## Who needs it
A hire firm supplies rescue gear to beaches, harbours and water events. Its crews lose time swimming to casualties beyond throwing range. They need a remote-controlled water rescue buoy, electrically driven and with a camera. A lifeguard throws it in, steers it out and brings the casualty back. Units get thrown, dragged over sand and put away wet.

## Goals
- 6 m/s unladen; 200 N pull at standstill; turns on the spot
- 60 minutes at 3 m/s; recharged within 4 hours without opening
- Control and live picture to 700 m; comes back alone if the link fails
- The casualty can drive it too, but rushing water must not
- Recovers by itself after landing upside down
- A jammed drive can be stripped with hand tools in 20 minutes

## Loads
- Floats a 14.5 kg load, the lifebuoy figure, wherever a casualty holds on
- 100 N on the main handle, 170 N on one side hold
- 800 N snatch on the grab line, 800 N landing on the stern

## Limits
- 1,100 x 950 x 280 mm, grab lines included; 19 kg
- IP67; salt water, sun, 0 to 30 °C
- 1,800 W drive; 21.6 V nominal, to suit the firm's chargers
- No 12 mm finger may reach a turning part
- Takes standard action cameras: three 3 mm fingers, 3.2 mm gaps, M5 screw

## Making and cost
- 1,500 a year, at a works cost of $1,800
- The maker moulds plastic floats and small boats
- Its large moulds open in two, without side movements, and can't hold metal inserts
- A small crew assembles with hand tools

## Design

**What the brief asks of the structure**

The buoy must pull 200 N at rest, turn without way on, and float a person who hangs at its stern. The hard loads are the 800 N snatch and the 800 N landing. Cost and volume rule out large injection tools.

**1. A horseshoe with a jet in each leg.**
- The legs' axes are 560 mm apart, with a gap of 420 mm for the casualty's body.
- A single central jet of equal thrust and jet speed needs twice the flow area, so an 85 mm impeller instead of 60 mm. It would sit where the person hangs, and it would need a steering nozzle, which pushes the buoy along as it turns it.
- One jet alone turns the buoy with 125 N x 0.28 m = 35 N m.
- Open propellers lose on finger safety.

**2. Thrust sets the pump, and the pump sets the motor.**
- The impeller has a 60 mm diameter, a 24 mm hub and a 40 mm pitch. Without slip it moves 2,375 mm² x 40 mm x 167 rev/s = 15.8 L/s. I expect about 12.3 L/s.
- The 45 mm outlet keeps about 1,240 mm² clear between its guard bars, so the jet leaves at 9.9 m/s. Thrust is 12.3 x 1.025 x 9.9 = 125 N a jet.
- The pump should need 0.79 N m. The motor gives 0.8 N m continuously at 10,000 rpm, and 1.3 N m at peak. That speed allows direct drive, so there is no gearbox to buy or seal; the torque is still open, as told under the weak spots.
- Two stainless 6000 bearings carry the shaft. Two lip seals run on a chromed track.
- Water from an 8 mm bypass flows over the motor housing's fins.

**3. A rotationally moulded hull, filled with foam.**
- The hull is linear LDPE with a 5 mm wall. Injection-moulded halves cover about 0.39 m²; at 30 MPa that needs some 12 MN of clamping, which the cost aim can't carry.
- 1.67 kg of foam at 48 kg/m³ fills 34.8 L. In all, that is enough for the 16.75 kg buoy and a 14.5 kg load even with the skin holed.
- The mould can't form loops that open sideways, so the side grips are separate mouldings, welded on. Each bar stands 37 mm clear of the leg.
- The mould can't hold inserts, so ribbed blind nuts are set afterwards.

**4. Metal behind the skin where people and rocks pull.**
- Each pad eye's two M6 nuts also grip a 3 mm aluminium plate. A straight 800 N pull then presses on the wall with 800 / 1,460 mm² = 0.55 MPa. Rings as wide as the nuts' 12 mm heads would press with about 8 MPa, too close to the wall's yield.
- A landing on a nozzle's end acts 236 mm behind the leg's end: 189 N m. With six M6 bolts on a 45 mm radius, the worst takes 188,800 / (3 x 45) = 1,399 N. Two half rings spread it. They are halves so that they pass in through the hatch.

**5. One battery forward, under the hatch.**
- The pods weigh down the stern, so the battery goes ahead of the gap. A pack in each leg would add weight aft and double the cases and protection.
- Six cells in series give 21.6 V. Five in parallel give 12.5 Ah, or 270 Wh. At 90 A each cell gives 18 A of its rated 35 A.
- Heat is 30 x 18² x 0.014 = 136 W for about 8 minutes. Pads pass it to a die-cast aluminium case and a 4 mm plate. I estimate a rise of 36 K.
- The case hangs in an ABS tub. Sponge gaskets, 5 mm thick, are squeezed to 3.4 mm.

**6. A handle that can also steer.**
- Two PA6-GF30 shells form a wing about 518 mm across, over finger wells 30 mm deep. Its two M6 bolts run through tubes welded into the hull, so their holes don't open into the buoyant space.
- Water at 7 m/s presses on a 25 x 13 mm throttle button with 0.5 x 1,025 x 7² x 325 mm² = 8 N. The spring holds 11 N at rest.
- The handle floods, so its sensors and cable splice are potted.

**7. Guards at both ends of the pump.** The intake grille has 7 mm slots. The outlet's bars leave gaps of at most 7.3 mm.

**8. Cables that can be replaced.**
- Eight LDPE conduits lead from pods, lamps, sockets and vent to the tub. Each lead passes through with its plug on and enters by a slit grommet.
- The antennas lie high under the plastic hatch, for range.
- The charging socket is in the transom, so charging needs no opening.

**How the pieces are made**
- Hull: rotationally moulded, routed and drilled.
- Pod shells, pumps, handle, hatch, tub and lamps: injection moulded. Both pods share all their pieces, so each of the pods' tools makes 3,000 a year. Draft runs along the opening direction; most awkward side holes are drilled.
- Motor housings, noses, base plates and shafts: turned.
- Tray, backing plates, pack plate and grilles: laser-cut, with no press tools.
- Intake ducts and pod floats: moulded EPP foam. Gaskets: die-cut.
- Bought: motors, speed controllers, cells, protection module, camera, radios, bearings, seals, sockets and pad eyes.

**Assembly**
1. Weld on the grips. Pass the backing plates in through the hatch opening and set the nuts.
2. Weld in bolt tubes and conduits, pour the foam round a plug, then fit the tub.
3. Build each motor and bolt it to its leg. Add shell, impeller, float, shroud, vanes and nozzle cap.
4. Fit sockets, handle, lamps, bumper, eyes and ropes.
5. Close the grommets round the leads. Lower in the battery, then the tray, whose power board plugs onto the battery's pins.
6. Connect the leads, screw down the hatch and test for leaks.

**Service**
- Six screws free a pump's nozzle cap, vanes and shroud. Two set screws free the impeller's collar.
- The battery lifts out after hatch and tray.

**Check against the brief**

The model that follows doesn't yet have the changes called for under flotation and snatch. Both hold up its release.
- 200 N pull: 250 N by the sum above; to be tested, since the flow is an estimate.
- 6 m/s: 25.2 kg/s x (9.9 - 6) m/s leaves about 98 N of thrust; to be tested.
- Turning on the spot, self-righting with both jets astern, 700 m range and automatic return: to be tested.
- 60 minutes at 3 m/s: allows 270 W on average; to be tested.
- Recharge: 12.5 Ah / 4 A = 3.1 hours plus the final taper; to be tested.
- Casualty's controls against rushing water: met for the throttle buttons up to 7 m/s, 11 N against 8 N. The thumb buttons behind the arms are to be tested.
- 14.5 kg afloat: missed at the rear edge between the legs, where I estimate 11.5 kg. The side grips should carry 14.5 kg; the main handle is still to be worked out. For that edge the hull must gain at least (14.5 - 11.5) / 1.025 = 2.9 L, net of the added weight, on the legs behind it, clear of the casualty's gap and low enough to be under water there. The grab line's rear ends lie further aft and to one side, so they may need more; the shape has to be worked out and tested with the load at both places, and it costs some mass and drag.
- 100 N on the handle: to be tested.
- 170 N on a side grip: at most 5.1 MPa in the bar, which yields at about 10 MPa; its welds are to be tested.
- 800 N snatch: missed by the pad eyes; the rest is to be tested. The eye's 5 mm bow sees about 195 MPa along its plane and twice that across it, and stainless 316 yields at about 205 MPa, so it will bend. The eyes need an 8 mm bow that keeps the 9.5 mm of room under it for the rope, and so sees 390 x (5 / 8)³ x 13.5 / 12 = 107 MPa; they weigh more and may need larger seats in the hull.
- 800 N landing: met by the bolts, 1,399 N against 20.1 mm² x 210 MPa = 4,220 N for the softest stainless M6; the resistance of the shell and the leg's end wall to the blow is to be tested.
- Size: met, about 1,000 x 840 x 250 mm of the 1,100 x 950 x 280 mm allowed. Mass: met, 16.75 kg; the larger hull and eyes may add up to 19 - 16.75 = 2.25 kg.
- 1,800 W and 21.6 V: met, with two 900 W motors and six cells in series.
- IP67, weathering and stripping time: to be tested.
- 0 to 30 °C: to be tested. From 30 °C, one full-power discharge ends near 66 °C; the jets ease off from 65 °C.
- Finger safety: met, gaps of 7.3 mm at most against a 12 mm finger.
- Action-camera fitting: met, three fingers with an M5 screw; at the screw they are 3 mm thick with 3.2 mm gaps.
- 1,500 a year: the processes above suit it.
- Hand tools: enough for screws and blind nuts. The grips' hot-plate welds and the cells' welds need machines; the maker must be asked if it has them.
- Works cost: not costed; a sum against the $1,800 is due before release. The rotationally moulded hull, shared pod pieces, direct drive and laser-cut plates serve it.

Open weak spots:
- The motors have almost no continuous torque in reserve. The pump's torque must be measured before release; above 0.8 N m it needs a finer pitch or a stronger motor.
- There is no separate emergency stop; the power button cuts both jets. Whether that is enough is a question for the hire firm.
- The tub's ABS may creep under its screws. Its holes need metal sleeves, which aren't in the model yet.
- Five four-pin plugs can be swapped among themselves. They share supply pins, so only signals cross, and a test after assembly shows it. Their leads must be marked.

design.py (build123d, millimetres) builds the pieces and their assembly, and ends with product, the parts list, where each made piece names the folder of its shop programs. Its other words: bodies: what moves as one, the first standing still; joins: how the copies of a body hold; joints: a tree, each at 0 in the pose drawn; stops: copies that meet at the end of a range; springs: their two ends; cables: drawn only; order: each copy with the way it comes from, and how far; show: about six seconds of the product at work; yearly: how many are made in a year; spec: the ratings, loads, sizes and flows of such a product; drives: what moves each axis; balances: it walks, flies, swims or balances. Part 1 of 4:

FILE: design.py
import functools
import math
from bisect import bisect
from itertools import accumulate
from typing import NamedTuple

from build123d import *


# A station s runs aft from the bumper's tip, so y = -s. Heights are above the jets' axes.
JET_X, LEG_R = 280, 70
AXIS_Z = 71  # the jets' axes above the floor
BEAM = JET_X + LEG_R
POD_S = 745
DRAFT = 1

# Hull
HULL_WALL = 5
EDGE_R, POOLING = 7.6, 0.8  # the sharpest edge that the powder fills, and how much rounder it lies inside
NOSE, BOW_L = 8, 500  # the bow is half an ellipse
GAP_S, GAP_R = 601, 130
GAP_X = JET_X - LEG_R - GAP_R
SPIGOT_R, SPIGOT_L, SPIGOT_TAPER, SPIGOT_ROUND = 66, 19, 22, 9  # the end of each leg, inside its pod
SKIN_END = 772
# Profiles as (station, size) rows
SHEER = [(8, 32), (110, 26), (250, 12), (400, 2), (480, 0), (780, 0)]  # the widest line, and the mould's parting
DECK = [(8, 50), (60, 59), (125, 68), (250, 77), (310, 76), (400, 65), (480, 52), (550, 42), (600, 38), (780, 36)]
CREST = [(8, 20), (200, 55), (310, 70), (400, 72), (500, 70), (780, 70)]  # the top of each leg
BELLY = [(8, 12), (60, -6), (125, -26), (250, -54), (380, -66), (540, -66), (600, -62), (780, -58)]  # deep right aft, to float a person at the grips
KEEL = [(8, 30), (200, -20), (310, -55), (420, -70), (780, -70)]  # the bottom of each leg
ROUND_TOP = [(8, 16), (60, 28), (130, 52), (250, 80), (380, 76), (460, 70), (780, 70)]  # width of the deck's rounded edge
ROUND_LOW = [(8, 20), (60, 42), (130, 68), (250, 84), (400, 76), (500, 70), (780, 70)]
FULLNESS = [(8, 6), (310, 6), (400, 4), (500, 2.5), (620, 2), (780, 2)]  # of a leg's inner flank: 2 is round
LIP_ROUND, CREASE_BLEND, DEADRISE = 18, 26, 0.3
TRANSOM_ROUND = 55  # under the stern
SPINE_TOP = [(8, 50), (20, 54), (60, 79), (103, 101), (143, 117), (200, 135), (260, 150), (328, 162), (360, 160), (420, 133), (601, 54)]
SPINE_EDGE = [(8, 44), (40, 50), (100, 66), (150, 74), (200, 78), (328, 82), (417, 95), (497, 106), (601, 110)]
SPINE_FOOT = [(8, 54), (40, 60), (100, 75), (150, 86), (200, 92), (328, 99), (417, 107), (497, 115), (601, 118)]
SPINE_CROWN, HEEL_S, HEEL_SWEEP, HEEL_SLOPE = 7, 577, 34, 1.2
# Across the spine's flank: share of the way from edge to foot, millimetres further out, share of the height
FLANK = [(0, -6, 0.996), (0, -3, 0.978), (0, -0.6, 0.94), (0.1, 0, 0.885), (0.2, 0, 0.8), (0.33, 0, 0.67), (0.5, 0, 0.5),
         (0.67, 0, 0.33), (0.8, 0, 0.2), (0.9, 0, 0.11), (1, 0.4, 0.052), (1, 2.8, 0.018), (1, 6, 0.003)]
RIDGE = [(8, 0), (165, 0), (200, 7.5), (235, 9), (290, 6), (322, 2), (345, 0), (601, 0)]  # runs aft from the camera's hood
RIDGE_W = [(8, 31), (200, 31), (322, 25), (601, 25)]
WELL_DEPTH, WELL_WALL, WELL_R = 30, 35, 36  # the finger wells under the handle
WELL_FRONT, WELL_BACK, WELL_END = (125, 20), (231, 11), (228, 14)  # place of each wall, and its slant
RIB_TOP, RIB_LOW, RIB_FAN = 110, 36, 52  # points on a rib of the skin, and ribs from the spine to a leg's end
LAMP_X, LAMP_S, LAMP_SINK, TOP_LAMP_S = 278, 367, 4.5, 288
MOUNT_S, MOUNT_Z, MOUNT_SLOPE = 232, 149, 8
FLAT_DEPTH, DISH_SLOPE = 1.3, 22  # of the flats on the spine, and of the rim round a seat on a leg
EYE_S, EYE_INSET, EYE_SINK, EYE_H, EYE_BOW, EYE_BAR = (178, 421, 690), 22, 3.5, 15, 20, 5  # the pad eyes lie on flats under the flanks
EYE_L, EYE_W, EYE_T, EYE_PITCH = 62, 22, 3, 44
BACKING_T, EYE_SEAT, EYE_PLATE, LEG_RING = 3, (72, 28), (69, 25), (66, 110)  # plates behind the wall at the eyes and in each leg's end
BOLT_TUBE_D, BOLT_TUBE_L, BOLT_TUBE_WALL, BOLT_TUBE_SLANT, BOLT_SPIGOT, BOLT_FLOOR, BOLT_SLEEVE = 27, 120, 2.5, 14, 16, 5, 9  # under the handle's bolts
VENT_S = 148  # hull and tub breathe under the handle
CHARGE_S, CHARGE_Z, CHARGE_TILT = 580, -29, 32  # the charging socket looks aft from a recess in the transom
SOCKET_L, SOCKET_W, SOCKET_T, SOCKET_PITCH, SOCKET_D, PLUG_Z, PLUG_REACH = 40, 26, 2.5, 30, 17, 22, 24  # flanged sockets for charger and handle
POD_CONDUIT, LEAD_CONDUIT, LAMP_CONDUIT = (35, 30), (20, 17), (10, 8)  # outside and bore; each passes its lead's plug
GRIP_S, GRIP_LEAN, GRIP_SEAT, GRIP_WALL = 520, 28, 66, 4
# Along, up, radius; the bar stands 37 clear of the leg
GRIP = [(73, 0, 19.5), (73, 3, 18.8), (72.5, 11, 16), (70.5, 25, 13.6), (65, 39, 12.8), (54, 49, 12.5), (39, 53.5, 12.5), (20, 54, 12.5), (0, 54, 12.5)]
BUMPER_X, BUMPER_T, BUMPER_LIP, BUMPER_TOP, BUMPER_LOW = 211, 8, 3, 4, 10
TAB_DEPTH, TAB_X = 12, (45, 32)
BUMPER_SCREW_X, BUMPER_SCREW_IN, BUMPER_SLEEVE = (-180, -90, 0, 90, 180), 2.5, 4
ROPE_D, TURN_D = 9, 7
ROPE_KNOTS = [(274, 164), (372, 414), (370, 690)]
ROPE_SPANS = [[(300, 172), (335, 205), (368, 262), (390, 330), (396, 378), (388, 402)], [(394, 421), (409, 452), (416, 515), (413, 590), (405, 642), (391, 674)]]

# Lamps and accessory mount
LAMP_D, LAMP_H, LENS_D, LENS_H, LAMP_WALL = 45, 12, 30, 5, 2
LAMP_SCREW_X, LAMP_WIRE_Y, LAMP_BOARD_D, LAMP_BOARD_Z = 8.5, -7.5, 27, 4.5
SPONGE_T, SPONGE_GAP, DECK_NUT_H = 3, 2, 0.8  # lamps and sockets stand on feet on their nuts' heads, which sets the gaskets' squeeze
MOUNT_D, MOUNT_H, MOUNT_SCREW_Y, NUT_BOSS = 35, 6.5, 12, 3.5
FINGER_T, FINGER_GAP, FINGER_R, FINGER_Z = 3, 3.2, 7.5, 17  # action-camera mount, M5
THUMBSCREW_L, KNOB_D, KNOB_L = 34, 19, 10

# Wing handle
HANDLE_WALL, SEAM_Z, NOTCH_Z, NOTCH_R, PAST_SEAM = 3, 99, 84, 4, 2
# x, front and rear station, bottom, seam, top
ARM = [(58, 156, 196, 88, SEAM_Z, 115), (84, 154, 199, 87, SEAM_Z, 114), (104, 160, 204, 87, SEAM_Z, 113), (145, 174, 213, 86, SEAM_Z, 112),
       (200, 192, 226, 79, 92, 105), (242, 204, 237, 68, 80, 92), (259, 206, 239, 63, 75, 87)]
ARM_TIP, ARM_FULLNESS = 17, 2.6
# Grip ribs on each arm: first x, pitch, count, place and length as shares of the arm's width
ARM_RIBS, ARM_RIB_W, ARM_RIB_H, ARM_SWEEP = [(151, 9, 8, 0.24, 0.3), (127, 7.4, 13, 0.72, 0.36)], 3, 0.8, 15
SADDLE = [(30, 103, 9), (43, 140, 12), (77, 150, 2), (85, 201, 2)]  # half its plan: x, station, corner radius
NOTCH = [(30.6, 102.4, 9.6), (43.5, 139.4, 11.4), (135, 166.3, 10), (135, 201.6, 10)]
HOOD_S, HOOD_Z, HOOD_TOP, HOOD_FOOT, HOOD_LEAN, SCOOP_Z, SCOOP_X = 149, 146, 27, 41, 12, 114, 30
CAMERA_Z, CAMERA_D, CAMERA_SCREW_X = 132, 18, 15.5
BOLT_X, BOLT_S = 54, 176
FOOT_X, FOOT_S, FOOT_D, FOOT_GAP = 242, 220, 13, 0.2  # each tip stands on the deck
ARM_SCREWS, SCREW_FLOOR = [(162, 198), (205, 210), (FOOT_X, FOOT_S)], 2.5
BUTTON_X, BUTTON_S, BUTTON_W, BUTTON_H, BUTTON_TRAVEL, BUTTON_PLAY = 126.5, 153, 25, 13, 3, 0.3
GUARD_X, GUARD_S, WINDOW_S, GUARD_H = 96, 152, 165, 11
# Behind a throttle button
FLANGE_S, BUTTON_WALL, STEM_D, MAGNET_X, MAGNET_SINK, SEAT_RIB_S = WINDOW_S + HANDLE_WALL + 0.2, 2, 4, 8, 0.8, 183
STOP_S = FLANGE_S + BUTTON_WALL + BUTTON_TRAVEL + 0.1
SPRING_D, SPRING_WIRE, SPRING_L = 6.2, 0.8, SEAT_RIB_S - BUTTON_S - BUTTON_WALL  # 11 N at rest; water at 7 m/s presses with 8 N
THUMB_X, THUMB_S, THUMB_Z, THUMB_R = 101, 205, 89, 12

# Hatch and tub. In the seat's frame v runs down the slope, so y = -v, and w stands square to it.
SEAT_S, SEAT_Z, SEAT_ANGLE = 328, 152, 24
HATCH_FRONT, HATCH_EAR, HATCH_NECK, HATCH_END = (79, 1), (103.5, 180), (92, 182), 228
HATCH_H, HATCH_SLOPE, HATCH_CROWN, HATCH_WALL, HATCH_DRAFT, HATCH_EDGE = 33, 5, (230, 1400), 2.5, 2, 7
HATCH_PANEL, PANEL_H = [(57, 20, 5), (70, 36, 8), (52, 64, 10), (52, 196, 10), (22, 216, 30)], 0.8
HATCH_REACH = 11  # of each screw, below the seat
# x, v, length
HATCH_SCREWS = [(0, 11, 40), *((side * x, v, length) for x, v, length in ((66, 14, 30), (82, 91, 25), (91, 167, 20), (39, 211, 20)) for side in (-1, 1))]
DISPLAY_V, DISPLAY_W, DISPLAY_H, WINDOW_T = 43, 37, 20, 2
SURROUND = [(35, 25, 5), (35, 57, 5), (23, 69, 5)]
SWITCH_V, SWITCH_D, SWITCH_BARREL, SWITCH_H = 184, 32, 25, 2
SWITCH_SEAL_T, SWITCH_GAP = 1.5, 1.2
# The tub and all in it
TUB = [(61, 22, 10), (80.5, 164, 10), (18, 205, 10)]
TUB_WALL, TUB_LEDGE, TUB_DEPTH, TUB_LIP = 2.5, -63, -135, 3
TUB_SCREWS = [(side * x, v) for x, v in ((76.5, 52), (87.5, 130)) for side in (-1, 1)]
LAMP_LEAD, LEAD, POD_CABLE, BREATHER_D = 3, 6, 11, 4
LAMP_INLET_D, LEAD_INLET_D, POD_INLET_D = 8, 16, 25
TUB_GROMMETS = {"Lamp grommet": (LAMP_INLET_D, LAMP_LEAD), "Lead grommet": (LEAD_INLET_D, LEAD), "Power grommet": (POD_INLET_D, POD_CABLE)}
GASKET_T, GASKET_GAP, GASKET_IN, GASKET_W = 5, 3.4, -0.2, 6.4  # one is stretched round the tub's wall, the other round its lip
FLANGE_W = GASKET_GAP + TUB_WALL
TRAY_POSTS = [(side * x, v) for x, v in ((44, 32.5), (67, 148)) for side in (-1, 1)]
TRAY_PLAN, TRAY_T, TRAY_W = [(51, 28, 4), (54, 50, 4), (56, 132, 4), (72, 140, 4), (72, 153.5, 4), (56, 153.5, 4), (46, 139, 4)], 2, -38
GNSS_X, GNSS_V, RADIO_X, RADIO_V, MODULE_PAD = 32, 90, 37, 56, 18

# Battery: 6 rows in series, 5 cells side by side
CELL_D, CELL_L, CELL_PITCH, CELL_COLUMNS, CELL_ROWS = 18.4, 65, 19.6, 5, 6
PACK_V, PACK_W, PACK_L, HOLDER_T, BUS_T, BAR_T = 105, 100, 120, 4, 0.3, 3
PAD_T, PAD_GAP, PLATE, BUSH_D = 2, 1.6, (102, 74, 4), 6  # heat-conducting pads under and over the cells, and the plate that presses them
CASE_WALL, CASE_H, CASE_RIM, CASE_EAR_T, CASE_DRAFT, CASE_SEAL_T, CASE_GAP, LID_T = 2.5, 87, 3, 6, 1, 3, 1.9, 2.5
LID_EARS = [(x, y) for x in (-24, 24) for y in (-71.5, 71.5)] + [(-61.5, 0), (61.5, 0)]
CASE_EARS = [(0, -72.5), (0, 72.5), (-62.5, -22), (62.5, -22)]
CASE_W = TUB_DEPTH + TUB_WALL
CELL_Z = CASE_WALL + PAD_GAP + BUS_T
PLATE_Z = CELL_Z + CELL_L + BUS_T + PAD_GAP
PACK_TOP = PLATE_Z + PLATE[2]
LID_GLANDS, GLAND_BOSS, LID_BREATHER, LID_GRIP = [(-13, -50), (8, -50)], 5.5, (0, 45), (60, 12)
CONTROLLER = (104, 42, 81)  # width, length, place along v
POWER_BOARD = (104, 34, 121)
POLE_D, POLE_L, POLE_Y, POLE_INLET_D, POLE_HOLE, POLE_SOCKET_H = 8, 32, 8, 13, 11, 13  # two pins rise from the battery into sockets in the power board
XT90_W, XT90_H, XT90_REACH, XT90_HOOD, XT90_PITCH = 20.9, 10.4, 24.6, 12, 10.9  # lying on the board; its plug's hood stands out behind it
XT30_H, JST_H, FUSE_H = 16, 6, 30  # the XT30 with its plug in
BOARD_T, BOARD_POST, BOARD_HOLE_IN = 1.6, 10, 4

# Jet pod. In its frame z runs aft from the pod's front edge and y is up.
POD_R, POD_L, POD_WALL, POD_DRAFT = 70.8, 255, 4, 0.55
BAND_Z, BAND_W, BAND_T = 21, 50, 0.2
CUT_Z, CUT_SLANT, SLOT_W, SLOT_Y = 203, 13, 4, 24
RIBS, RIB_T = 14, 3
SHROUD = [(63, 187), (69.8, 217), (70.3, 235)]  # radius, z
CAP_R = 62
# The inside of the pod
INTAKE_Z, INTAKE_L, INTAKE_X = 83, 72, 45
GRILLE_R, GRILLE_T, GRILLE_ANGLE, GRILLE_RIM, GRILLE_SLOT, GRILLE_PITCH, GRILLE_SLOTS = 68.5, 1.5, 56, 6, 7, 10, 10
GRILLE_SCREW_ANGLE, GRILLE_RIB_R, GRILLE_RIB_W = 52, 63.5, 8
GRILLE_SCREWS = [(a, z) for a in (-GRILLE_SCREW_ANGLE, GRILLE_SCREW_ANGLE) for z in (INTAKE_Z + 6, INTAKE_Z + INTAKE_L - 6)]
DUCT_BORE, DUCT_PLAY, BYPASS_D, BYPASS_Y = 78, 0.4, 8, -48
DUCT_RAMP = [(-71, 75), (-52, 108), (-29, 138), (6, 165)]  # y, z: it leaves the pod's bottom at 30 degrees
FLANGE_Z, BELL_R, PUMP_R, PUMP_WALL, PILOT_L, PILOT_TAPER = 163, 11.5, 30.3, 3, 2, 0.5
POST_R, POST_Z, STATOR_Z, POSTS = 50, 180, 220, 6
STRUTS, STRUT_T, STRUT_Z, STRUT_PLAY, NOSE_R = 4, 2.6, (173, 179.6), 0.15, 13.5
IMPELLER_Z, IMPELLER_L, IMPELLER_R, HUB_R = 182, 28, 30, 12
BLADES, BLADE_Z, BLADE_PITCH, BLADE_SWEEP, BLADE_T = 3, 189, 40, 112, 2.8
WAIST_Z, WAIST_R, STATOR_END, OUTLET_R, VANES, GUARD_BARS, GUARD_PITCH, CAP_WALL = 231, 29.4, 237, 22.5, 7, 4, 9.5, 2.5
POD_GASKET, POD_GAP = 2.4, 1.5
BASE_Z, BASE_T, BASE_R = SPIGOT_L + POD_GAP, 12, 66.4
RIM_RING, RIM_GROOVE_Z, SHELL_SCREW_Z = 130, BASE_Z + 1.5, BASE_Z + 7.8
POD_BOLT_R, POD_BOLTS, SHELL_SCREWS = 45, 6, 6
CAN_Z, CAN_END, CAN_R, CAN_BORE = BASE_Z + BASE_T, 132, 36, 56
CAN_WALL_Z, CAN_SCREW_R, CAN_SCREWS, CAN_SPIGOT, NOSE_FLANGE = 61, 32, 4, 8, 6
FIN_Z, FIN_PITCH, FIN_GAP, FIN_ROOT_R, FIN_GROOVES = 50, 9, 6, 31, 7
ORING_BORE, ORING_CORD, GROOVE_D, GROOVE_W = 52, 2, 52.8, 2.7
STACK_Z, STACK_L, WINDING_L, WINDING_D, AIR_GAP_D = 81, 35, 7, 50, 30
BEARING_D, BEARING_OD, BEARING_W, BEARING_Z, BEARING_PLAY, LIP_D = 10, 26, 8, (64, 152), 0.02, 22  # 6000
SEAL_OD, SEAL_W, SEAL_Z, WAVE_H = 22, 7, 162, 1.4
SEAL_END = SEAL_Z + 2 * SEAL_W
JOURNAL_D, TRACK_D, TRACK_LEAD = BEARING_D + 0.005, BEARING_D - 0.03, (0.9, 0.3)  # k5 in the bearings, which slide over the seals' track
NOSE_END, NOSE_HOLE = SEAL_END + 2.5, 13
SHAFT_D, SHAFT_COLLAR, IMPELLER_BORE, SHAFT_FLAT, SHAFT_END = 12, 14.5, 8, 3, 219.5
KEY_W, KEY_L, KEY_DEPTH = 4, 20, 2.5  # DIN 6885
COLLAR_D, COLLAR_L, COLLAR_EDGE, COLLAR_BORE = 20, 9, 0.4, IMPELLER_BORE + 0.03
ESC_D, ESC_H, ESC_SCREW_R, PHASE_HOLE_R, PHASE_PITCH = 50, 16, 18, 20.5, 25
PHASE_PIN_D, PHASE_PIN_IN, DOWEL_D, DOWEL_L, DOWEL_IN = 4, 8, 3, 16, 6  # the stator's pins plug into the controller; the dowel finds its hole first

LOW = (Align.CENTER, Align.CENTER, Align.MIN)
HIGH = (Align.CENTER, Align.CENTER, Align.MAX)
SIDES = (-1, 1)


def tan(angle):
    return math.tan(math.radians(angle))


def polar(radius, angle):
    return radius * math.cos(math.radians(angle)), radius * math.sin(math.radians(angle))


def curve(rows):
    """A smooth curve through (place, size) rows that never overshoots them."""
    rates = [(b[1] - a[1]) / (b[0] - a[0]) for a, b in zip(rows, rows[1:])]
    slopes = [rates[0], *(2 * p * q / (p + q) if p * q > 0 else 0 for p, q in zip(rates, rates[1:])), rates[-1]]
    places = [row[0] for row in rows]

    def size(s):
        k = min(max(bisect(places, s) - 1, 0), len(rows) - 2)
        h = places[k + 1] - places[k]
        t = min(max((s - places[k]) / h, 0), 1)
        return (1 + 2 * t) * (1 - t) ** 2 * rows[k][1] + t * (1 - t) ** 2 * h * slopes[k] + t * t * (3 - 2 * t) * rows[k + 1][1] + t * t * (t - 1) * h * slopes[k + 1]

    return size


def rounded(corners, grow=0):
    """A face with the (x, y, radius) corners, made larger all round by grow."""
    with BuildSketch(mode=Mode.PRIVATE) as sketch:
        area = sum(a[0] * b[1] - a[1] * b[0] for a, b in zip(corners, corners[1:] + corners[:1]))
        Polygon(*[c[:2] for c in (corners if area > 0 else corners[::-1])], align=None)
        for x, y, radius in corners:
            if radius:
                fillet(sketch.vertices().sort_by_distance((x, y, 0))[0], radius)
    return grown(sketch.sketch.face(), grow)


def grown(face, by):
    return Face(face.outer_wire().offset_2d(by)) if by else face


def both_sides(half):
    """The corners of a symmetric plan, from its starboard half in (x, station, radius)."""
    return [(x, -s, r) for x, s, r in half] + [(-x, -s, r) for x, s, r in half[::-1]]


def slab(width, length, radius, x=0, y=0):
    return rounded([(x + a * width / 2, y + b * length / 2, radius) for a, b in ((-1, -1), (1, -1), (1, 1), (-1, 1))])


def prism(face, start, end, draft=0):
    """The face, drawn from height start to end; it narrows on the way by the draft."""
    face = face if face.normal_at().Z * (end - start) > 0 else -face
    with BuildPart() as solid:
        extrude(face.moved(Pos(0, 0, start)), amount=abs(end - start), taper=draft)
    return solid.part


def turned(*profile):
    """A body of revolution about z from (radius, z) or (radius, z, corner radius) points."""
    with BuildPart() as solid:
        revolve(Plane.XZ * rounded([(*p, 0)[:3] for p in profile]), axis=Axis.Z)
    return solid.part


def pin(d, start, end, draft=0):
    """A round pin of diameter d at height start, which narrows toward end by the draft."""
    return turned((0, start), (d / 2, start), (d / 2 - abs(end - start) * tan(draft), end), (0, end))


def lofted(wires):
    """A smooth solid through the wires; it is lofted about its first point, which keeps its first seam true."""
    start = wires[0].edges()[0] @ 0
    return Solid.make_loft([wire.translate(-start, transform=True) for wire in wires]).translate(start, transform=True)


def block(x0, x1, y0, y1, z0, z1):
    return Solid.make_box(x1 - x0, y1 - y0, z1 - z0, Plane((x0, y0, z0)))


def facing(point, way, toward):
    """The place at point whose z axis points that way, and its x axis as near as can be toward the other."""
    return Plane(point, x_dir=Vector(toward) - way * way.dot(Vector(toward)), z_dir=way).location


def ring(inner, outer, start, end):
    return turned((inner / 2, start), (outer / 2, start), (outer / 2, end), (inner / 2, end))


def around(count, radius, z=0, start=0):
    """Places evenly spaced about the z axis, each with its x axis pointing out."""
    return [Rot(0, 0, start + k * 360 / count) * Pos(radius, 0, z) for k in range(count)]


class Drilled(NamedTuple):
    """A hole that runs from its place along -z, with its thread and its countersink."""
    at: Location
    d: float
    depth: float
    tap: float = 0
    tap_depth: float = 0
    sink: float = 0

    def cutter(self):
        r, mouth = self.d / 2, (self.tap or self.d) / 2
        top = [(self.sink / 2 + 1, 1), (mouth, mouth - self.sink / 2)] if self.sink else [(mouth, 1)]
        thread = [(mouth, -self.tap_depth), (r, -self.tap_depth)] if self.tap_depth < self.depth and self.tap else []
        return self.at * turned((0, 1), *top, *thread, (r if thread else mouth, -self.depth), (0, -self.depth))


def drilled(blank, holes):
    with BuildPart() as piece:
        add(blank)
        add([hole.cutter() for hole in holes], mode=Mode.SUBTRACT)
    return piece.part


def flat(face, thickness, holes=(), windows=()):
    """A piece cut from sheet, with round (x, y, diameter) holes and windows of any outline."""
    with BuildPart() as piece:
        with BuildSketch():
            add(face)
            for x, y, d in holes:
                with Locations((x, y)):
                    Circle(d / 2, mode=Mode.SUBTRACT)
            for window in windows:
                add(window, mode=Mode.SUBTRACT)
        extrude(amount=thickness)
    return piece.part


def disc(d):
    return Face(Wire.make_circle(d / 2))


# ---------------------------------------------------------------- hull
sheer, deck, crest, belly, keel, round_top, round_low, fullness = map(curve, (SHEER, DECK, CREST, BELLY, KEEL, ROUND_TOP, ROUND_LOW, FULLNESS))
spine_top, spine_edge, spine_foot, ridge, ridge_width = map(curve, (SPINE_TOP, SPINE_EDGE, SPINE_FOOT, RIDGE, RIDGE_W))


def blend(a, b, width):
    """The larger of a and b, with the corner between them rounded over width."""
    return max(a, b) + (max(width - abs(a - b), 0) / width) ** 3 * width / 6 if width > 0 else max(a, b)


def ramp(t):
    t = min(max(t, 0), 1)
    return t * t * (3 - 2 * t)


def quarter(t):
    return math.sqrt(1 - (1 - min(max(t, 0), 1)) ** 2)


def inboard(x, s):
    return BEAM * (1 - math.hypot(x / BEAM, max(NOSE + BOW_L - s, 0) / BOW_L))


def bow_station(x):
    return NOSE + BOW_L * (1 - math.sqrt(1 - (x / BEAM) ** 2))


def float_height(x, s, middle, leg, edge, stern):
    """From the sheer to the skin: the web between the legs, blended into a leg and rounded at both edges."""
    lip = quarter((math.hypot(max(x - GAP_X, 0), max(GAP_S + GAP_R - s, 0)) - GAP_R) / stern)
    tube = max(leg, 0) ** 2 * (1 - min(max(JET_X - x, 0) / LEG_R, 1.5) ** fullness(s))
    return math.sqrt(max(blend((middle * lip) ** 2, tube, CREASE_BLEND * middle * lip ** 2), 0)) * quarter(inboard(x, s) / edge)


def finger_well(x, s):
    front = Vector(x - GAP_X, WELL_FRONT[0] - s).dot(Vector(polar(1, 90 - WELL_FRONT[1])))
    back = Vector(x - GAP_X, s - WELL_BACK[0]).dot(Vector(polar(1, 90 + WELL_BACK[1])))
    end = Vector(x - WELL_END[0], s - FOOT_S).dot(Vector(polar(1, -WELL_END[1])))
    return WELL_DEPTH * ramp(0.5 - blend(max(front, back), end, WELL_R) / WELL_WALL)


def spine_back(x, s):
    return spine_top(s) - SPINE_CROWN * (x / GAP_X) ** 2 * ramp(s / 200)


def flats(s):
    """The height of the flat for the mount and the top lamp, and of the hatch's seat behind it."""
    return min(MOUNT_Z + (s - MOUNT_S) * tan(MOUNT_SLOPE), SEAT_Z - (s - SEAT_S) * tan(SEAT_ANGLE))


def top_side(x, s, rise=0):
    """The height of the deck, or of the spine's flank at that share of its height."""
    level = sheer(s) + float_height(x, s, deck(s) - sheer(s), crest(s) - sheer(s), round_top(s), LIP_ROUND)
    floor = level - (finger_well(x, s) if s < SEAT_S else 0)
    back = -blend(-spine_back(x, s) - ridge(s) * ramp(0.5 - (x - ridge_width(s)) / 16), -flats(s) - FLAT_DEPTH, 6) - deck(s)
    heel = HEEL_SLOPE * (HEEL_S - HEEL_SWEEP * (x / HATCH_EAR[0]) ** 2 - s)
    spine = blend(-blend(-back, -heel, 16), 0, 10) * ramp(inboard(x, s) / 12)
    return floor + rise * (level + spine - floor)


def under_side(x, s):
    middle = (sheer(s) - belly(s)) * (1 - DEADRISE * ramp(x / 230) * ramp((GAP_S - s) / 130) * ramp(s / 250))
    return sheer(s) - float_height(x, s, middle, sheer(s) - keel(s), round_low(s), TRANSOM_ROUND)


def spread(count):
    """Shares from 0 to 1 that crowd at both ends, where the skin turns down."""
    run = [0, *accumulate(math.tanh((k + 0.5) / 5) * math.tanh((count - k - 0.5) / 5) for k in range(count))]
    return [r / run[-1] for r in run]


def rib_ways():
    """The ribs of the starboard half: each one's way across the plan, from the outline to the stern gap, and its share of the spine's height."""

    def lengthwise(x_at):
        first, last = NOSE, GAP_S
        for _ in range(20):
            first, last = bow_station(x_at(first)), GAP_S + GAP_R - math.sqrt(GAP_R ** 2 - max(x_at(last) - GAP_X, 0) ** 2)
        return lambda t: Vector(x_at(first + t * (last - first)), first + t * (last - first))

    def round_and_aft(x, s, width, length, start, share):
        angle = math.asin((start.X - x) / width)
        angle += share * (math.pi / 2 + (SKIN_END - s - length) / length - angle)
        bend = min(angle, math.pi / 2)
        return Vector(x + width * math.sin(bend), s + length * (1 - math.cos(bend) + angle - bend))

    ways = [(lengthwise(lambda s, k=k: k / 11.2 * (spine_edge(s) - 9)), 1) for k in range(12)]
    ways += [(lengthwise(lambda s, f=f, out=out: (1 - f) * spine_edge(s) + f * spine_foot(s) + out), rise) for f, out, rise in FLANK]
    first = lengthwise(lambda s: spine_foot(s) + 10)
    for f in (k / RIB_FAN for k in range(RIB_FAN + 1)):
        outer = round_and_aft(0, NOSE, BEAM, BOW_L, first(0), 0.55 * f + 0.45 * f ** 3)
        inner = round_and_aft(GAP_X, GAP_S, GAP_R, GAP_R, first(1), f)
        ways.append((lambda t, a=outer, b=inner, f=f: a + (b - a) * t + (first(t) - first(0) - (first(1) - first(0)) * t) * (1 - f) ** 2, 0))
    return ways


@functools.cache
def hull_ribs():
    return [[Vector(p.X, -p.Y, top_side(p.X, p.Y, rise)) for p in map(way, spread(RIB_TOP))]
            + [Vector(p.X, -p.Y, under_side(p.X, p.Y)) for p in map(way, spread(RIB_LOW)[-2:0:-1])] for way, rise in rib_ways()]


def hull_skin(wall):
    """One loft from the centre line to the starboard leg's end, that far inside the outer skin."""
    ribs, wires = hull_ribs(), []
    for j, rib in enumerate(ribs):
        if wall:
            reach = min(j, len(ribs) - 1 - j, 2)
            across = [(b - p).normalized() + (p - a).normalized() for a, p, b in zip(ribs[j - reach], rib, ribs[j + reach])] if reach else [Vector(0, -1) if j else Vector(1, 0)] * len(rib)
            along = [(b - p).normalized() + (p - a).normalized() for a, p, b in zip(rib[-1:] + rib, rib, rib[1:] + rib)]
            rib = [p - u.cross(v).normalized() * wall for p, u, v in zip(rib, along, across)]
        wires.append(Wire([Edge.make_spline(arc, parameters=list(range(len(arc)))) for arc in (rib[:RIB_TOP + 1], rib[RIB_TOP:] + rib[:1])]))
    return lofted(wires)


def outline_at(s):
    """The point of the starboard outline at a station, and the way inboard from it."""
    aft = max(NOSE + BOW_L - s, 0) / BOW_L
    out = math.sqrt(1 - aft ** 2)
    return Vector(BEAM * out, -s, sheer(s)), Vector(-out / BEAM, -aft / BOW_L, 0).normalized()


def flipped(point, side):
    return Vector(side * point.X, point.Y, point.Z)


def on_skin(x, s, side=-1):
    """A place on the bottom, or with side 1 on the deck; its z axis stands square to the skin and its x axis points outboard."""
    left, right, fore, aft = (Vector(x + dx, -s - ds, (top_side if side > 0 else under_side)(abs(x + dx), s + ds)) for dx, ds in ((-0.05, 0), (0.05, 0), (0, -0.05), (0, 0.05)))
    normal = (right - left).cross(fore - aft).normalized() * side
    outboard = Vector(x / BEAM ** 2, max(NOSE + BOW_L - s, 1) / BOW_L ** 2)
    return facing((left + right) / 2, normal, outboard)


def under_edge(s, inset, side):
    point, way = outline_at(s)
    return on_skin(side * (point + way * inset).X, -(point + way * inset).Y)


DOWN = Rot(0, 180, 0)
SEAT = Location((0, -SEAT_S, SEAT_Z), (SEAT_ANGLE, 0, 0))
MOUNT, TOP_LAMP = (Location((0, -s, flats(s)), (-MOUNT_SLOPE, 0, 0)) for s in (MOUNT_S, TOP_LAMP_S))
PODS = [Location((side * JET_X, -POD_S, 0), (90, 0, 0)) for side in SIDES]
LAMPS = [facing(at.position, at.z_axis.direction, (1, 0, 0)) * Pos(0, 0, -LAMP_SINK) for at in (on_skin(side * LAMP_X, LAMP_S, 1) for side in SIDES)] + [TOP_LAMP]
GRIPS = [Pos(side * JET_X, -GRIP_S, 0) * Rot(0, side * GRIP_LEAN, 0) * Pos(0, 0, GRIP_SEAT) * Rot(0, 0, 90) for side in SIDES]
EYES = [under_edge(s, EYE_INSET, side) * Pos(0, 0, -EYE_SINK) for side in SIDES for s in EYE_S]
CHARGE = Location((0, -CHARGE_S, CHARGE_Z), (90 + CHARGE_TILT, 0, 0))
BOLTS, HANDLE_SOCKET, VENT = [Pos(side * BOLT_X, -BOLT_S, NOTCH_Z) for side in SIDES], Pos(0, -BOLT_S, NOTCH_Z), Pos(0, -VENT_S, NOTCH_Z)
LEG_ENDS, LAMP_WIRES = [pod * Pos(0, 0, SPIGOT_L) for pod in PODS], [lamp * Pos(0, LAMP_WIRE_Y) for lamp in LAMPS]
BUMPER_SCREWS = [under_edge(bow_station(x), BUMPER_SCREW_IN, math.copysign(1, x)) for x in BUMPER_SCREW_X]
MOUNT_SCREWS = [MOUNT * Pos(0, side * MOUNT_SCREW_Y) for side in SIDES]
LAMP_SCREWS = [lamp * at for lamp in LAMPS for at in around(2, LAMP_SCREW_X)]
SOCKET_SCREWS = [socket * at for socket in (HANDLE_SOCKET, CHARGE) for at in around(2, SOCKET_PITCH / 2)]
DECK_NUTS = LAMP_SCREWS + MOUNT_SCREWS + SOCKET_SCREWS
SEAT_SCREWS = [(x, v) for x, v, _ in HATCH_SCREWS] + TUB_SCREWS
SEAT_NUTS = [SEAT * Pos(x, -v) for x, v in SEAT_SCREWS]
EYE_NUTS = [eye * Pos(0, side * EYE_PITCH / 2) for eye in EYES for side in SIDES]
POD_NUTS = [end * at for end in LEG_ENDS for at in around(POD_BOLTS, POD_BOLT_R, start=180 / POD_BOLTS)]
PLATE_DEPTH = HULL_WALL + 0.2 + BACKING_T  # the wall's inner face is rough
EYE_PLATES = [eye * Pos(0, 0, -PLATE_DEPTH) for eye in EYES]
LEG_RINGS = [end * at for end in LEG_ENDS for at in around(2, 0, -PLATE_DEPTH)]
# Thread, hole, head, its height or 0 if countersunk, depth to the screw's tip, threaded length above that
RIVET_NUTS = {"deck": (3, 5, 8, DECK_NUT_H, 10.5, 4.5), "seat": (4, 6, 9, 1, 12, 5.5), "bumper": (5, 7, 10, 0, 13, 5.5), "leg": (6, 9, 13, POD_GAP, 16.5, 6.5), "eye": (6, 9, 12, 0, 16.5, 6.5)}
NUT_PLACES = {"deck": DECK_NUTS, "seat": SEAT_NUTS, "bumper": BUMPER_SCREWS, "leg": POD_NUTS, "eye": EYE_NUTS}
HULL_HOLES = [Drilled(at, hole, HULL_WALL + 2, sink=0 if high else head) for kind, (_, hole, head, high, _, _) in RIVET_NUTS.items() for at in NUT_PLACES[kind]]
HULL_HOLES += [Drilled(at, d, HULL_WALL + 2) for places, d in (
    (LEG_ENDS, POD_CONDUIT[0]), ((HANDLE_SOCKET, CHARGE), LEAD_CONDUIT[0]), ((*LAMP_WIRES, VENT), LAMP_CONDUIT[0]), (BOLTS, BOLT_SPIGOT)) for at in places]
HULL_HOLES += [Drilled(at * Pos(0, 0, -BOLT_TUBE_L - HULL_WALL) * DOWN, BOLT_TUBE_D, 3 * HULL_WALL + 1) for at in BOLTS]


def dish(radius, wall):
    """A shallow round seat with its floor on z = 0, or what the wall behind it takes up."""
    floor = radius + wall * tan(DISH_SLOPE / 2)
    return turned((0, -wall), (floor, -wall, wall), (floor + 14 / tan(DISH_SLOPE), 14 - wall), (0, 14 - wall))


def trough(face, floor, wall, draft, height=90):
    """The same for a deep pocket of any outline."""
    return prism(grown(face, wall + height * tan(draft)), floor + height, floor - wall, draft)


def long_dish(length, width, wall, height=16):
    """The same with an oblong floor, which is longest along y."""
    floor = width / 2 + wall * tan(DISH_SLOPE / 2)
    half = [(floor, -wall, wall), (floor + height / tan(DISH_SLOPE), height - wall, 0)]
    with BuildPart() as seat:
        add(prism(rounded(half + [(-x, z, r) for x, z, r in half[::-1]]), (width - length) / 2, (length - width) / 2).moved(Rot(90, 0, 0)))
        with BuildPart(mode=Mode.PRIVATE) as end:
            revolve(Plane.XZ * rounded([(0, -wall, 0), *half, (0, height - wall, 0)]), axis=Axis.Z, revolution_arc=180)
        add([Rot(0, 0, angle) * Pos(0, (length - width) / 2) * end.part for angle in (0, 180)])
    return seat.part


def spine_flats(wall):
    """All that lies above the two flats, that far inside."""
    sink = [wall / polar(1, slope)[0] for slope in (MOUNT_SLOPE, SEAT_ANGLE)]
    front, rear = SADDLE[-1][1] - 20, HEEL_S
    peak = front + (SEAT_Z - sink[1] + (SEAT_S - front) * tan(SEAT_ANGLE) - flats(front) + sink[0]) / (tan(MOUNT_SLOPE) + tan(SEAT_ANGLE))
    line = [(-front, flats(front) - sink[0]), (-peak, flats(front) - sink[0] + (peak - front) * tan(MOUNT_SLOPE)), (-rear, flats(rear) - sink[1])]
    with BuildPart() as above:
        with BuildSketch(Plane.YZ):
            add(rounded([(y, z, 0) for y, z in (*line, (-rear, SEAT_Z + 30), (-front, SEAT_Z + 30))]))
        extrude(amount=HATCH_EAR[0] + 20, both=True)
    return above.part


@functools.cache
def hull_half(wall=0, softer=0):
    """The starboard half as the mould shapes it, or the room that far inside it with its corners that much softer."""
    with BuildPart() as notch:
        add(trough(rounded(both_sides(NOTCH)), NOTCH_Z, wall, 1.5))
        fillet(notch.faces().sort_by(Axis.Z)[0].edges(), NOTCH_R + wall * 0.9)
    radius, neck = SPIGOT_R - wall, 5 - wall * tan(SPIGOT_TAPER / 2)
    leg_end = turned((radius, neck), (radius, SPIGOT_L - wall, SPIGOT_ROUND - wall + softer), (0, SPIGOT_L - wall), (0, 50), (radius + 8, 50), (radius + 8, neck - 8 / tan(SPIGOT_TAPER)))
    with BuildPart() as hull:
        add(hull_skin(wall))
        add(notch.part, mode=Mode.SUBTRACT)
        fillet(hull.edges(Select.NEW).filter_by(lambda edge: edge.center().X > 1), EDGE_R - wall + softer)
        add([spine_flats(wall), PODS[1] * leg_end, LAMPS[1] * dish(LAMP_D / 2 + 0.5, wall),
             *(GRIPS[1] * Pos(side * GRIP[0][0], 0) * dish(GRIP[0][2], wall) for side in SIDES)], mode=Mode.SUBTRACT)
        add([*(eye * long_dish(*EYE_SEAT, wall, 10) for eye in EYES[len(EYE_S):]),
             CHARGE * Rot(0, 0, 90) * long_dish(SOCKET_L + 4, SOCKET_W + 4, wall, 22)], mode=Mode.SUBTRACT)
    return hull.part


def tub_plan(grow=0):
    return rounded(both_sides(TUB), grow)


def make_hull():
    with BuildPart() as hull:
        add(hull_half())
        add(hull_half(HULL_WALL, POOLING), mode=Mode.SUBTRACT)
        add([SEAT * prism(tub_plan(1), 1, -HULL_WALL - 1), *(hole.cutter() for hole in HULL_HOLES)], mode=Mode.SUBTRACT)
        mirror(about=Plane.YZ)
    return hull.part


@functools.cache
def grip_form(wall=0):
    rows = [(-x, z, r) for x, z, r in GRIP] + GRIP[-2::-1]
    rings = []
    for k, (x, z, r) in enumerate(rows):
        (x0, z0, r0), (x1, z1, r1) = rows[max(k - 1, 0)], rows[min(k + 1, len(rows) - 1)]
        way = Vector((x1 - x0) * ramp(z / 20), 0, z1 - z0)
        rings.append(Wire.make_circle(r - wall * math.hypot(1, 1.8 * (r1 - r0) / math.hypot(x1 - x0, z1 - z0)), Plane((x, 0, z), x_dir=(0, 1, 0), z_dir=way)))
    return lofted(rings)


def make_side_grip():
    """Half a grip. Two are hot-plate welded together and then to the hull, whose mould has no slides"""
    with BuildPart() as grip:
        add(grip_form())
        add(grip_form(GRIP_WALL), mode=Mode.SUBTRACT)
        split(bisect_by=Plane.XZ, keep=Keep.BOTTOM)
        split(bisect_by=Plane((0, 0, 0.02), z_dir=(0, -tan(0.55), 1)))  # the feet's draft melts away in the weld
    return grip.part


def stadium(length, width):
    with BuildSketch(mode=Mode.PRIVATE) as plan:
        SlotOverall(length, width, rotation=90)
    return plan.face()


def make_eye_plate():
    return flat(stadium(*EYE_PLATE), BACKING_T, [(0, side * EYE_PITCH / 2, RIVET_NUTS["eye"][1]) for side in SIDES])


def make_leg_ring():
    """Half of the ring, so that it passes through the hull from the hatch."""
    with BuildPart() as half:
        with BuildSketch():
            Circle(LEG_RING[1] / 2)
            Circle(LEG_RING[0] / 2, mode=Mode.SUBTRACT)
            with PolarLocations(POD_BOLT_R, POD_BOLTS, 180 / POD_BOLTS):
                Circle(RIVET_NUTS["leg"][1] / 2, mode=Mode.SUBTRACT)
            split(bisect_by=Plane.XZ.offset(-1), keep=Keep.BOTTOM)
        extrude(amount=BACKING_T)
    return half.part


BOLT_TUBE_MOUTH = Location((0, 0, -BOLT_TUBE_L), (BOLT_TUBE_SLANT, 0, 0))


def bolt_tube_form(wall=0):
    """It hangs from the floor of the handle's notch, z = 0."""
    top = -HULL_WALL - BOLT_FLOOR * wall / BOLT_TUBE_WALL
    return pin(BOLT_TUBE_D - 2 * wall, -BOLT_TUBE_L - HULL_WALL, top, 0.55)


def make_bolt_tube():
    """Welded into deck and bottom, so that the handle's bolt lies outside the buoyant room and the handle drains past it."""
    with BuildPart() as well:
        add([bolt_tube_form(), pin(BOLT_SPIGOT, -HULL_WALL, -0.5, 0.55)])
        add([bolt_tube_form(BOLT_TUBE_WALL), pin(BOLT_SLEEVE + 0.4, -HULL_WALL - BOLT_FLOOR - 1, 1, 0.55)], mode=Mode.SUBTRACT)
        split(bisect_by=Plane(BOLT_TUBE_MOUTH))
    return well.part


def bumper_section(x, share):
    """Points down the bow at x, that share of the bumper's thickness off the hull."""
    point, way = outline_at(bow_station(x))
    depths = [TAB_DEPTH * (k / 7) ** 2 for k in range(7, -1, -1)] + [-BUMPER_LOW * (k / 6) ** 2 for k in range(1, 7)]
    spots = [point + way * abs(d) for d in depths]
    spots = [Vector(p.X, p.Y, top_side(abs(p.X), -p.Y, x < TAB_X[0] and x > -TAB_X[0]) if d > 0 else under_side(abs(p.X), -p.Y)) for p, d in zip(spots, depths)]
    points = []
    for k, p in enumerate(spots):
        normal = (spots[min(k + 1, len(spots) - 1)] - spots[max(k - 1, 0)]).cross(way.cross(Vector(0, 0, 1))).normalized()
        thick = BUMPER_LIP + (BUMPER_T - BUMPER_LIP) * ramp((5 - abs(k - 7.5)) / 2.5)
        points.append(flipped(p + normal * thick * share, math.copysign(1, x)))
    return points


def bumper_trim():
    """What is cut from the bumper's upper lip, on both sides of its middle tab."""
    edge = [p + way * BUMPER_TOP for p, way in (outline_at(bow_station(x)) for x in (TAB_X[0], 100, 150, 190, BUMPER_X + 15))]
    with BuildPart() as trim:
        with BuildSketch(Plane.XY.offset(SHEER[0][1])):
            with BuildLine():
                Spline(*[(p.X, p.Y) for p in edge])
                Polyline((edge[-1].X, edge[-1].Y), (TAB_X[1] - 9, edge[-1].Y), (TAB_X[1] - 9, -NOSE - TAB_DEPTH - 6), (edge[0].X, edge[0].Y))
            make_face()
            mirror(about=Plane.YZ)
        extrude(amount=50)
    return trim.part


BUMPER_STATIONS = [BUMPER_X * k / 6 for k in range(-6, 7)]
BUMPER_HOLES = [Drilled(at * Pos(0, 0, BUMPER_T), 6.8, BUMPER_T + 1, sink=13) for at in BUMPER_SCREWS]  # each grips its sleeve


def bumper_blank():
    sections = []
    for x in BUMPER_STATIONS:
        inner, outer = bumper_section(x, 0), bumper_section(x, 1)
        arcs = [Edge.make_spline(points, parameters=list(range(len(points)))) for points in (inner, outer[::-1])]
        sections.append(Wire([arcs[0], Edge.make_line(inner[-1], outer[-1]), arcs[1], Edge.make_line(outer[0], inner[0])]))
    with BuildPart() as bumper:
        add(lofted(sections))
        add(bumper_trim(), mode=Mode.SUBTRACT)
    return bumper.part


def make_bumper():
    return drilled(bumper_blank(), BUMPER_HOLES)


def tube(path, d):
    with BuildPart() as solid:
        with BuildSketch(Plane(path @ 0, z_dir=path % 0)):
            Circle(d / 2)
        sweep(path=path)
    return solid.part


@functools.cache
def make_starboard_rope():
    bars = [eye * Location((0, 0, EYE_H), (90, 0, 0)) for eye in EYES[len(EYE_S):]]
    eyes = [bar.position for bar in bars]
    knots = [Vector(x, -s, eye.Z) for (x, s), eye in zip(ROPE_KNOTS, eyes)]
    wraps = turned((0, -10.5), (8.4, -10.5, 3), (8.8, -4.6, 2), (7.2, -3.5), (9.8, -2.4, 2), (9.8, 2.4, 2), (7.2, 3.5), (8.8, 4.6, 2), (8.4, 10.5, 3), (0, 10.5))
    with BuildPart() as rope:
        for bar, eye, knot in zip(bars, eyes, knots):  # a round turn on each eye, seized into a knot
            way, reach = Plane(eye, x_dir=knot - eye, z_dir=(knot - eye).cross(Vector(0, 0, 1))).location, (knot - eye).length
            add(way * Location((reach, 0, 0), (0, 90, 0)) * wraps)
            with Locations(bar):
                Torus(EYE_BAR / 2 + TURN_D / 2, TURN_D / 2)
            for side in SIDES:
                add(way * tube(Edge.make_line((2, side * 5.6), (reach - 7, side * 3.9)), TURN_D - 0.4))
        for a, b, span in zip(knots, knots[1:], ROPE_SPANS):
            points = [Vector(x, -s, a.Z + (b.Z - a.Z) * k / (len(span) - 1)) for k, (x, s) in enumerate(span)]
            add(tube(Edge.make_spline([a + (points[0] - a).normalized() * 3, *points, b + (points[-1] - b).normalized() * 3]), ROPE_D))
    return rope.part


def make_port_rope():
    with BuildPart() as rope:
        add(make_starboard_rope().mirror(Plane.YZ))
    return rope.part

# ---------------------------------------------------------------- lamps and accessory mount
LAMP_HOLES = [(-LAMP_SCREW_X, 0, 3.2), (LAMP_SCREW_X, 0, 3.2), (0, LAMP_WIRE_Y, LAMP_CONDUIT[1])]


def make_lamp_body():
    r, bore, w = LAMP_D / 2, LENS_D / 2 - 0.8, LAMP_WALL
    with BuildPart() as body:
        add(turned((0, 0), (bore + w, 0), (bore + w + 0.2, LAMP_H - 3.5), (r - w - 0.6, LAMP_H - 4.5), (r - w, 0), (r, 0), (r - 0.6, LAMP_H - 2.5, 2), (bore + 2.2, LAMP_H, 1),
                   (bore + 1, LAMP_H), (bore + 0.9, LAMP_H - 2), (bore, LAMP_H - 2), (bore - 0.2, w, 0.5), (0, w)))
        with Locations(*[(side * LAMP_SCREW_X, 0) for side in SIDES]):
            add([pin(6.2, w - 0.5, LAMP_BOARD_Z, DRAFT), pin(7, 0, DECK_NUT_H - SPONGE_GAP, DRAFT)])
        add([Pos(x, y) * pin(d, 7, -SPONGE_GAP) for x, y, d in LAMP_HOLES], mode=Mode.SUBTRACT)
    return body.part


def make_lamp_lens():
    r, w = LENS_D / 2, LAMP_WALL - 0.4
    with BuildPart() as lens:
        add(turned((r - w, 0), (r, 0), (r - 0.2, LENS_H - 1, 2), (r / 2, LENS_H, 20), (0, LENS_H), (0, LENS_H - w), (r / 2, LENS_H - w, 18), (r - w - 0.2, LENS_H - 1 - w, 0.6)))
    return lens.part


def make_lamp_gasket():
    return flat(disc(LAMP_D), SPONGE_T, [(0, 0, 2 * LAMP_SCREW_X + 9)])


def make_lamp_board():
    return flat(disc(LAMP_BOARD_D), 1, LAMP_HOLES[:2])


FINGERS = Location((0, 0, FINGER_Z), (0, 90, 0))
FINGER_FACE = 1.5 * FINGER_T + FINGER_GAP
MOUNT_HOLES = [Drilled(FINGERS * Pos(0, 0, FINGER_FACE), 5.2, 2 * FINGER_FACE + 1)]


def mount_blank():
    r = MOUNT_D / 2
    with BuildPart() as mount:
        add(turned((0, MOUNT_H), (r - 3, MOUNT_H, 1.5), (r - 0.2, 3, 1.5), (r, 0), (r - 2.4, 0), (r - 3.6, MOUNT_H - 3, 1), (0, MOUNT_H - 3)))
        with BuildPart(mode=Mode.PRIVATE) as finger:
            with BuildSketch(Plane.YZ):
                add(rounded([(-FINGER_R - 0.4, MOUNT_H - 1, 0), (FINGER_R + 0.4, MOUNT_H - 1, 0), (FINGER_R, FINGER_Z + FINGER_R, FINGER_R - 0.2), (-FINGER_R, FINGER_Z + FINGER_R, FINGER_R - 0.2)]))
            extrude(amount=FINGER_T, both=True)
            add(prism(slab(FINGER_T + 0.2, 30, 0), MOUNT_H - 1.5, 30, 0.55), mode=Mode.INTERSECT)
        with GridLocations(FINGER_T + FINGER_GAP, 0, 3, 1):
            add(finger.part)
        add(FINGERS * pin(2 * FINGER_R - 2, 1 - FINGER_FACE, -FINGER_FACE - NUT_BOSS, DRAFT))
        with BuildSketch(mode=Mode.PRIVATE) as socket_plan:  # it holds the dome nut against turning
            RegularPolygon(4.08, 6, major_radius=False)
        add(FINGERS * prism(socket_plan.face(), -FINGER_FACE, -FINGER_FACE - NUT_BOSS - 1, -DRAFT), mode=Mode.SUBTRACT)
        with Locations(*[(0, side * MOUNT_SCREW_Y) for side in SIDES]):  # each boss stands on the head of a rivet nut
            add(pin(7.4, MOUNT_H - 1, 0, DRAFT))
            add([pin(3.4, 8, -1), pin(6.4, MOUNT_H + 1, MOUNT_H - 1), pin(8.4, -1, DECK_NUT_H)], mode=Mode.SUBTRACT)
    return mount.part


def make_accessory_mount():
    return drilled(mount_blank(), MOUNT_HOLES)


def make_thumbscrew():
    with BuildPart() as screw:
        add(turned((0, -21), (2.1, -21), (2.5, -20.5), (2.5, 0), (4.4, 0), (5, THUMBSCREW_L - KNOB_L - 2, 3), (KNOB_D / 2 - 1, THUMBSCREW_L - KNOB_L + 3, 3), (KNOB_D / 2, THUMBSCREW_L, 1), (0, THUMBSCREW_L)))
        with Locations((0, 0, THUMBSCREW_L - KNOB_L - 2)), PolarLocations(KNOB_D / 2 + 2.5, 4, 0):
            Cylinder(5.5, KNOB_L + 3, align=LOW, mode=Mode.SUBTRACT)
    return screw.part


# ---------------------------------------------------------------- wing handle
# side is 1 for the upper shell and -1 for the lower one; a wall gives the room that far inside.
arm_front, arm_rear, arm_bottom, seam, arm_top = (curve([(row[0], row[k]) for row in ARM]) for k in range(1, 6))
ARM_ROOT, ARM_END = ARM[0][0], ARM[-1][0]
CAMERA = Location((0, -HOOD_S - (CAMERA_Z - SCOOP_Z) * tan(HOOD_LEAN), CAMERA_Z), (HOOD_LEAN - 90, 0, 0))
CAMERA_SCREWS = [CAMERA * Pos(side * CAMERA_SCREW_X, 0) for side in SIDES]
BUTTONS = [Location((side * BUTTON_X, -BUTTON_S, SEAM_Z), (-90, 0, 90 - 90 * side)) for side in SIDES]
THUMBS = [Location((side * THUMB_X, (SEAM_Z + PAST_SEAM - THUMB_Z) * tan(DRAFT) - THUMB_S, THUMB_Z), (90 + DRAFT, 0, 0)) for side in SIDES]
HANDLE_SCREWS = [Pos(side * x, -s, seam(x) - SCREW_FLOOR) * DOWN for side in SIDES for x, s in ARM_SCREWS]
CAMERA_HOLES = [Drilled(CAMERA, CAMERA_D + 0.5, HANDLE_WALL + 1, sink=CAMERA_D + 3), *(Drilled(at, 3.4, HANDLE_WALL + 1, sink=6.8) for at in CAMERA_SCREWS)]
THUMB_HOLES = [Drilled(at, 12.2, HANDLE_WALL + 1) for at in THUMBS]


def along_y(face, front, rear):
    """A face in x and z, drawn aft between two stations."""
    return prism(face, front, rear).moved(Rot(90, 0, 0))


def past_seam(side, shift=0):
    """All that lies on one side of the seam, or of a face that much further to that side."""
    line = [(x, seam(x) + side * shift) for x in range(ARM[3][0], ARM_END + 1, 19)]
    with BuildPart() as half:
        with BuildSketch(Plane.XZ.offset(50)):
            with BuildLine():
                Spline(*line, tangents=[(1, 0), (1, seam(ARM_END) - seam(ARM_END - 1))])
                Polyline(line[-1], (ARM_END + 40, line[-1][1] - 10), (ARM_END + 40, SEAM_Z + side * 80), (0, SEAM_Z + side * 80), (0, line[0][1]), line[0])
            make_face()
            mirror(about=Plane.YZ)
        extrude(amount=230)
    return half.part


def wing(side, wall):
    sections, shoulder = [], ARM_END - ARM_TIP
    places = [(ARM_ROOT + (shoulder - ARM_ROOT) * k / 26, 1) for k in range(26)]
    for x, size in places + [(shoulder + polar(ARM_TIP - wall, a)[1], polar(1, a)[0]) for a in (0, 18, 35, 50, 63, 74, 83)]:
        base, middle = seam(x) - side * PAST_SEAM, -(arm_front(x) + arm_rear(x)) / 2
        half = ((arm_rear(x) - arm_front(x)) / 2 - wall * 1.04) * size
        high = ((arm_top if side > 0 else arm_bottom)(x) - side * wall * 1.02 - base) * size
        rays = [polar(1, k * 180 / 14) for k in range(15)]
        reach = [(abs(u) ** ARM_FULLNESS + abs(v) ** ARM_FULLNESS) ** (-1 / ARM_FULLNESS) for u, v in rays]
        points = [Vector(x, middle + half * u * r, base + high * v * r) for (u, v), r in zip(rays, reach)]
        arc = Edge.make_spline(points, [Vector(0, 0, way * high * math.pi / 14) for way in (1, -1)], parameters=list(range(15)), scale=False)
        sections.append(Wire([arc, Edge.make_line(points[-1], points[0])]))
    return lofted(sections)


def button_guard(side, wall):
    base, inner, outer = SEAM_Z - side * PAST_SEAM, BUTTON_X - BUTTON_W / 2 - 2 * BUTTON_PLAY, BUTTON_X + BUTTON_W / 2 + HANDLE_WALL + 1.5
    top, edge = SEAM_Z + side * (GUARD_H - wall), max(2 - wall, 0)
    with BuildPart() as horn:
        add(prism(rounded([(GUARD_X + wall, -GUARD_S - 2 - wall, edge * 1.5), (inner - wall, -GUARD_S - wall, edge), (inner - wall, -178, 0), (GUARD_X + wall, -178, 0)]), base, top, DRAFT))
        split(bisect_by=Plane((GUARD_X + 10, 0, top), z_dir=(0.4, 0, -side)))
        if edge:
            fillet(horn.edges().filter_by(lambda e: min(side * (v.Z - SEAM_Z) for v in e.vertices()) > 0 and e.center().Y > -175), edge * 0.7)
    with BuildPart() as housing:
        add(prism(rounded([(inner - 6 - wall / 2, -WINDOW_S - wall, 0), (outer - wall, -WINDOW_S - wall, edge), (outer - wall, -186, 0), (inner - 6 - wall / 2, -186, 0)]),
                  base, top - side * (0.5 - wall / 6), DRAFT))
        if edge:
            fillet(housing.faces().sort_by(Axis.Z)[-(side > 0)].edges(), edge * 0.7)
    return [horn.part, housing.part]


def thumb_pod(side, wall):
    """The bulge that carries a thumb button."""
    r, base, front = THUMB_R - wall, SEAM_Z - side * PAST_SEAM, THUMB_S - 15
    end, corner = (SEAM_Z + 6 - wall, 4 - wall) if side > 0 else (THUMB_Z - r, r - 0.6)
    half = [(0, base, 0), (r, base, 0), (r - abs(end - base) * tan(DRAFT), end, corner), (0, end, 0)]
    with BuildPart() as pod:
        add(along_y(rounded(half[1:3] + [(-x, z, c) for x, z, c in half[2:0:-1]]), 0, 20))
        revolve(Plane.XZ * rounded(half), axis=Axis.Z, revolution_arc=180)
        split(bisect_by=Plane((0, front - THUMB_S + wall, base), z_dir=(0, 1, -side * tan(DRAFT))))
    return pod.part.moved(Pos(THUMB_X, -front))


def arm_ribs():
    with BuildPart() as ribs:
        with BuildSketch(Plane.XY.offset(ARM[-1][3])):
            for first, pitch, count, place, length in ARM_RIBS:
                for x in (first + k * pitch for k in range(count)):
                    width = arm_rear(x) - arm_front(x)
                    with Locations((x, -arm_front(x) - place * width)):
                        SlotOverall(length * width, ARM_RIB_W, rotation=90 - ARM_SWEEP)
        extrude(amount=60)
        add(wing(1, -ARM_RIB_H), mode=Mode.INTERSECT)
    return ribs.part


def saddle_roof(wall):
    """It carries the spine's back and flanks across the notch."""
    sections = []
    for s in range(SADDLE[0][1] - 5, SADDLE[-1][1] + 8, 12):
        foot = deck(s) - WELL_DEPTH
        spots = [(k / 6 * (spine_edge(s) - 10), 1) for k in (0, 1, 2, 3, 4, 5, 5.6, 6)] + [((1 - f) * spine_edge(s) + f * spine_foot(s) + out, rise) for f, out, rise in FLANK[:7]]
        half = [Vector(x, -s, foot + rise * (spine_back(x, s) - foot)) for x, rise in spots]
        line = [flipped(p, -1) for p in half[:0:-1]] + half
        ways = [(line[min(k + 1, len(line) - 1)] - line[max(k - 1, 0)]).normalized() for k in range(len(line))]
        line = [p + Vector(way.Z, 0, -way.X * 1.06) * wall for p, way in zip(line, ways)]
        sections.append(Wire([Edge.make_spline(line, parameters=list(range(len(line)))), Edge.make_line(line[-1], line[0])]))
    return lofted(sections)


def hood(wall):
    lean, low = (HOOD_FOOT - HOOD_TOP) / (HOOD_Z - SCOOP_Z), SCOOP_Z - 6 - wall
    half = [(HOOD_TOP + lean * (HOOD_Z - z) - wall * math.hypot(1, lean), z, r) for z, r in ((low, 0), (HOOD_Z - wall, 6 - wall))]
    with BuildPart() as body:
        add(along_y(rounded(half + [(-x, z, r) for x, z, r in half[::-1]]), HOOD_S - 5, SADDLE[-1][1] + 3))
        split(bisect_by=Plane(CAMERA).offset(-wall), keep=Keep.BOTTOM)
        if not wall:
            fillet(body.faces().sort_by(Axis.Y)[-1].edges().filter_by(lambda e: e.center().Z > SCOOP_Z), 2)
    return body.part


def saddle(side, wall):
    plan = rounded([(x, y, r + HANDLE_WALL * (r < HANDLE_WALL)) for x, y, r in both_sides(SADDLE)], -wall)
    with BuildPart() as body:
        add(prism(plan, SEAM_Z - side * PAST_SEAM, HOOD_Z + 2 if side > 0 else NOTCH_Z + wall, DRAFT))
        if side < 0 and not wall:
            fillet(body.faces().sort_by(Axis.Z)[0].edges(), NOTCH_R)
        if side > 0:
            with BuildPart(mode=Mode.INTERSECT):
                add(saddle_roof(wall))
                add(trough(slab(2 * SCOOP_X, 50, 0, y=15 - HOOD_S), SCOOP_Z, wall, 12, height=12), mode=Mode.SUBTRACT)
                add(hood(wall))
    return body.part
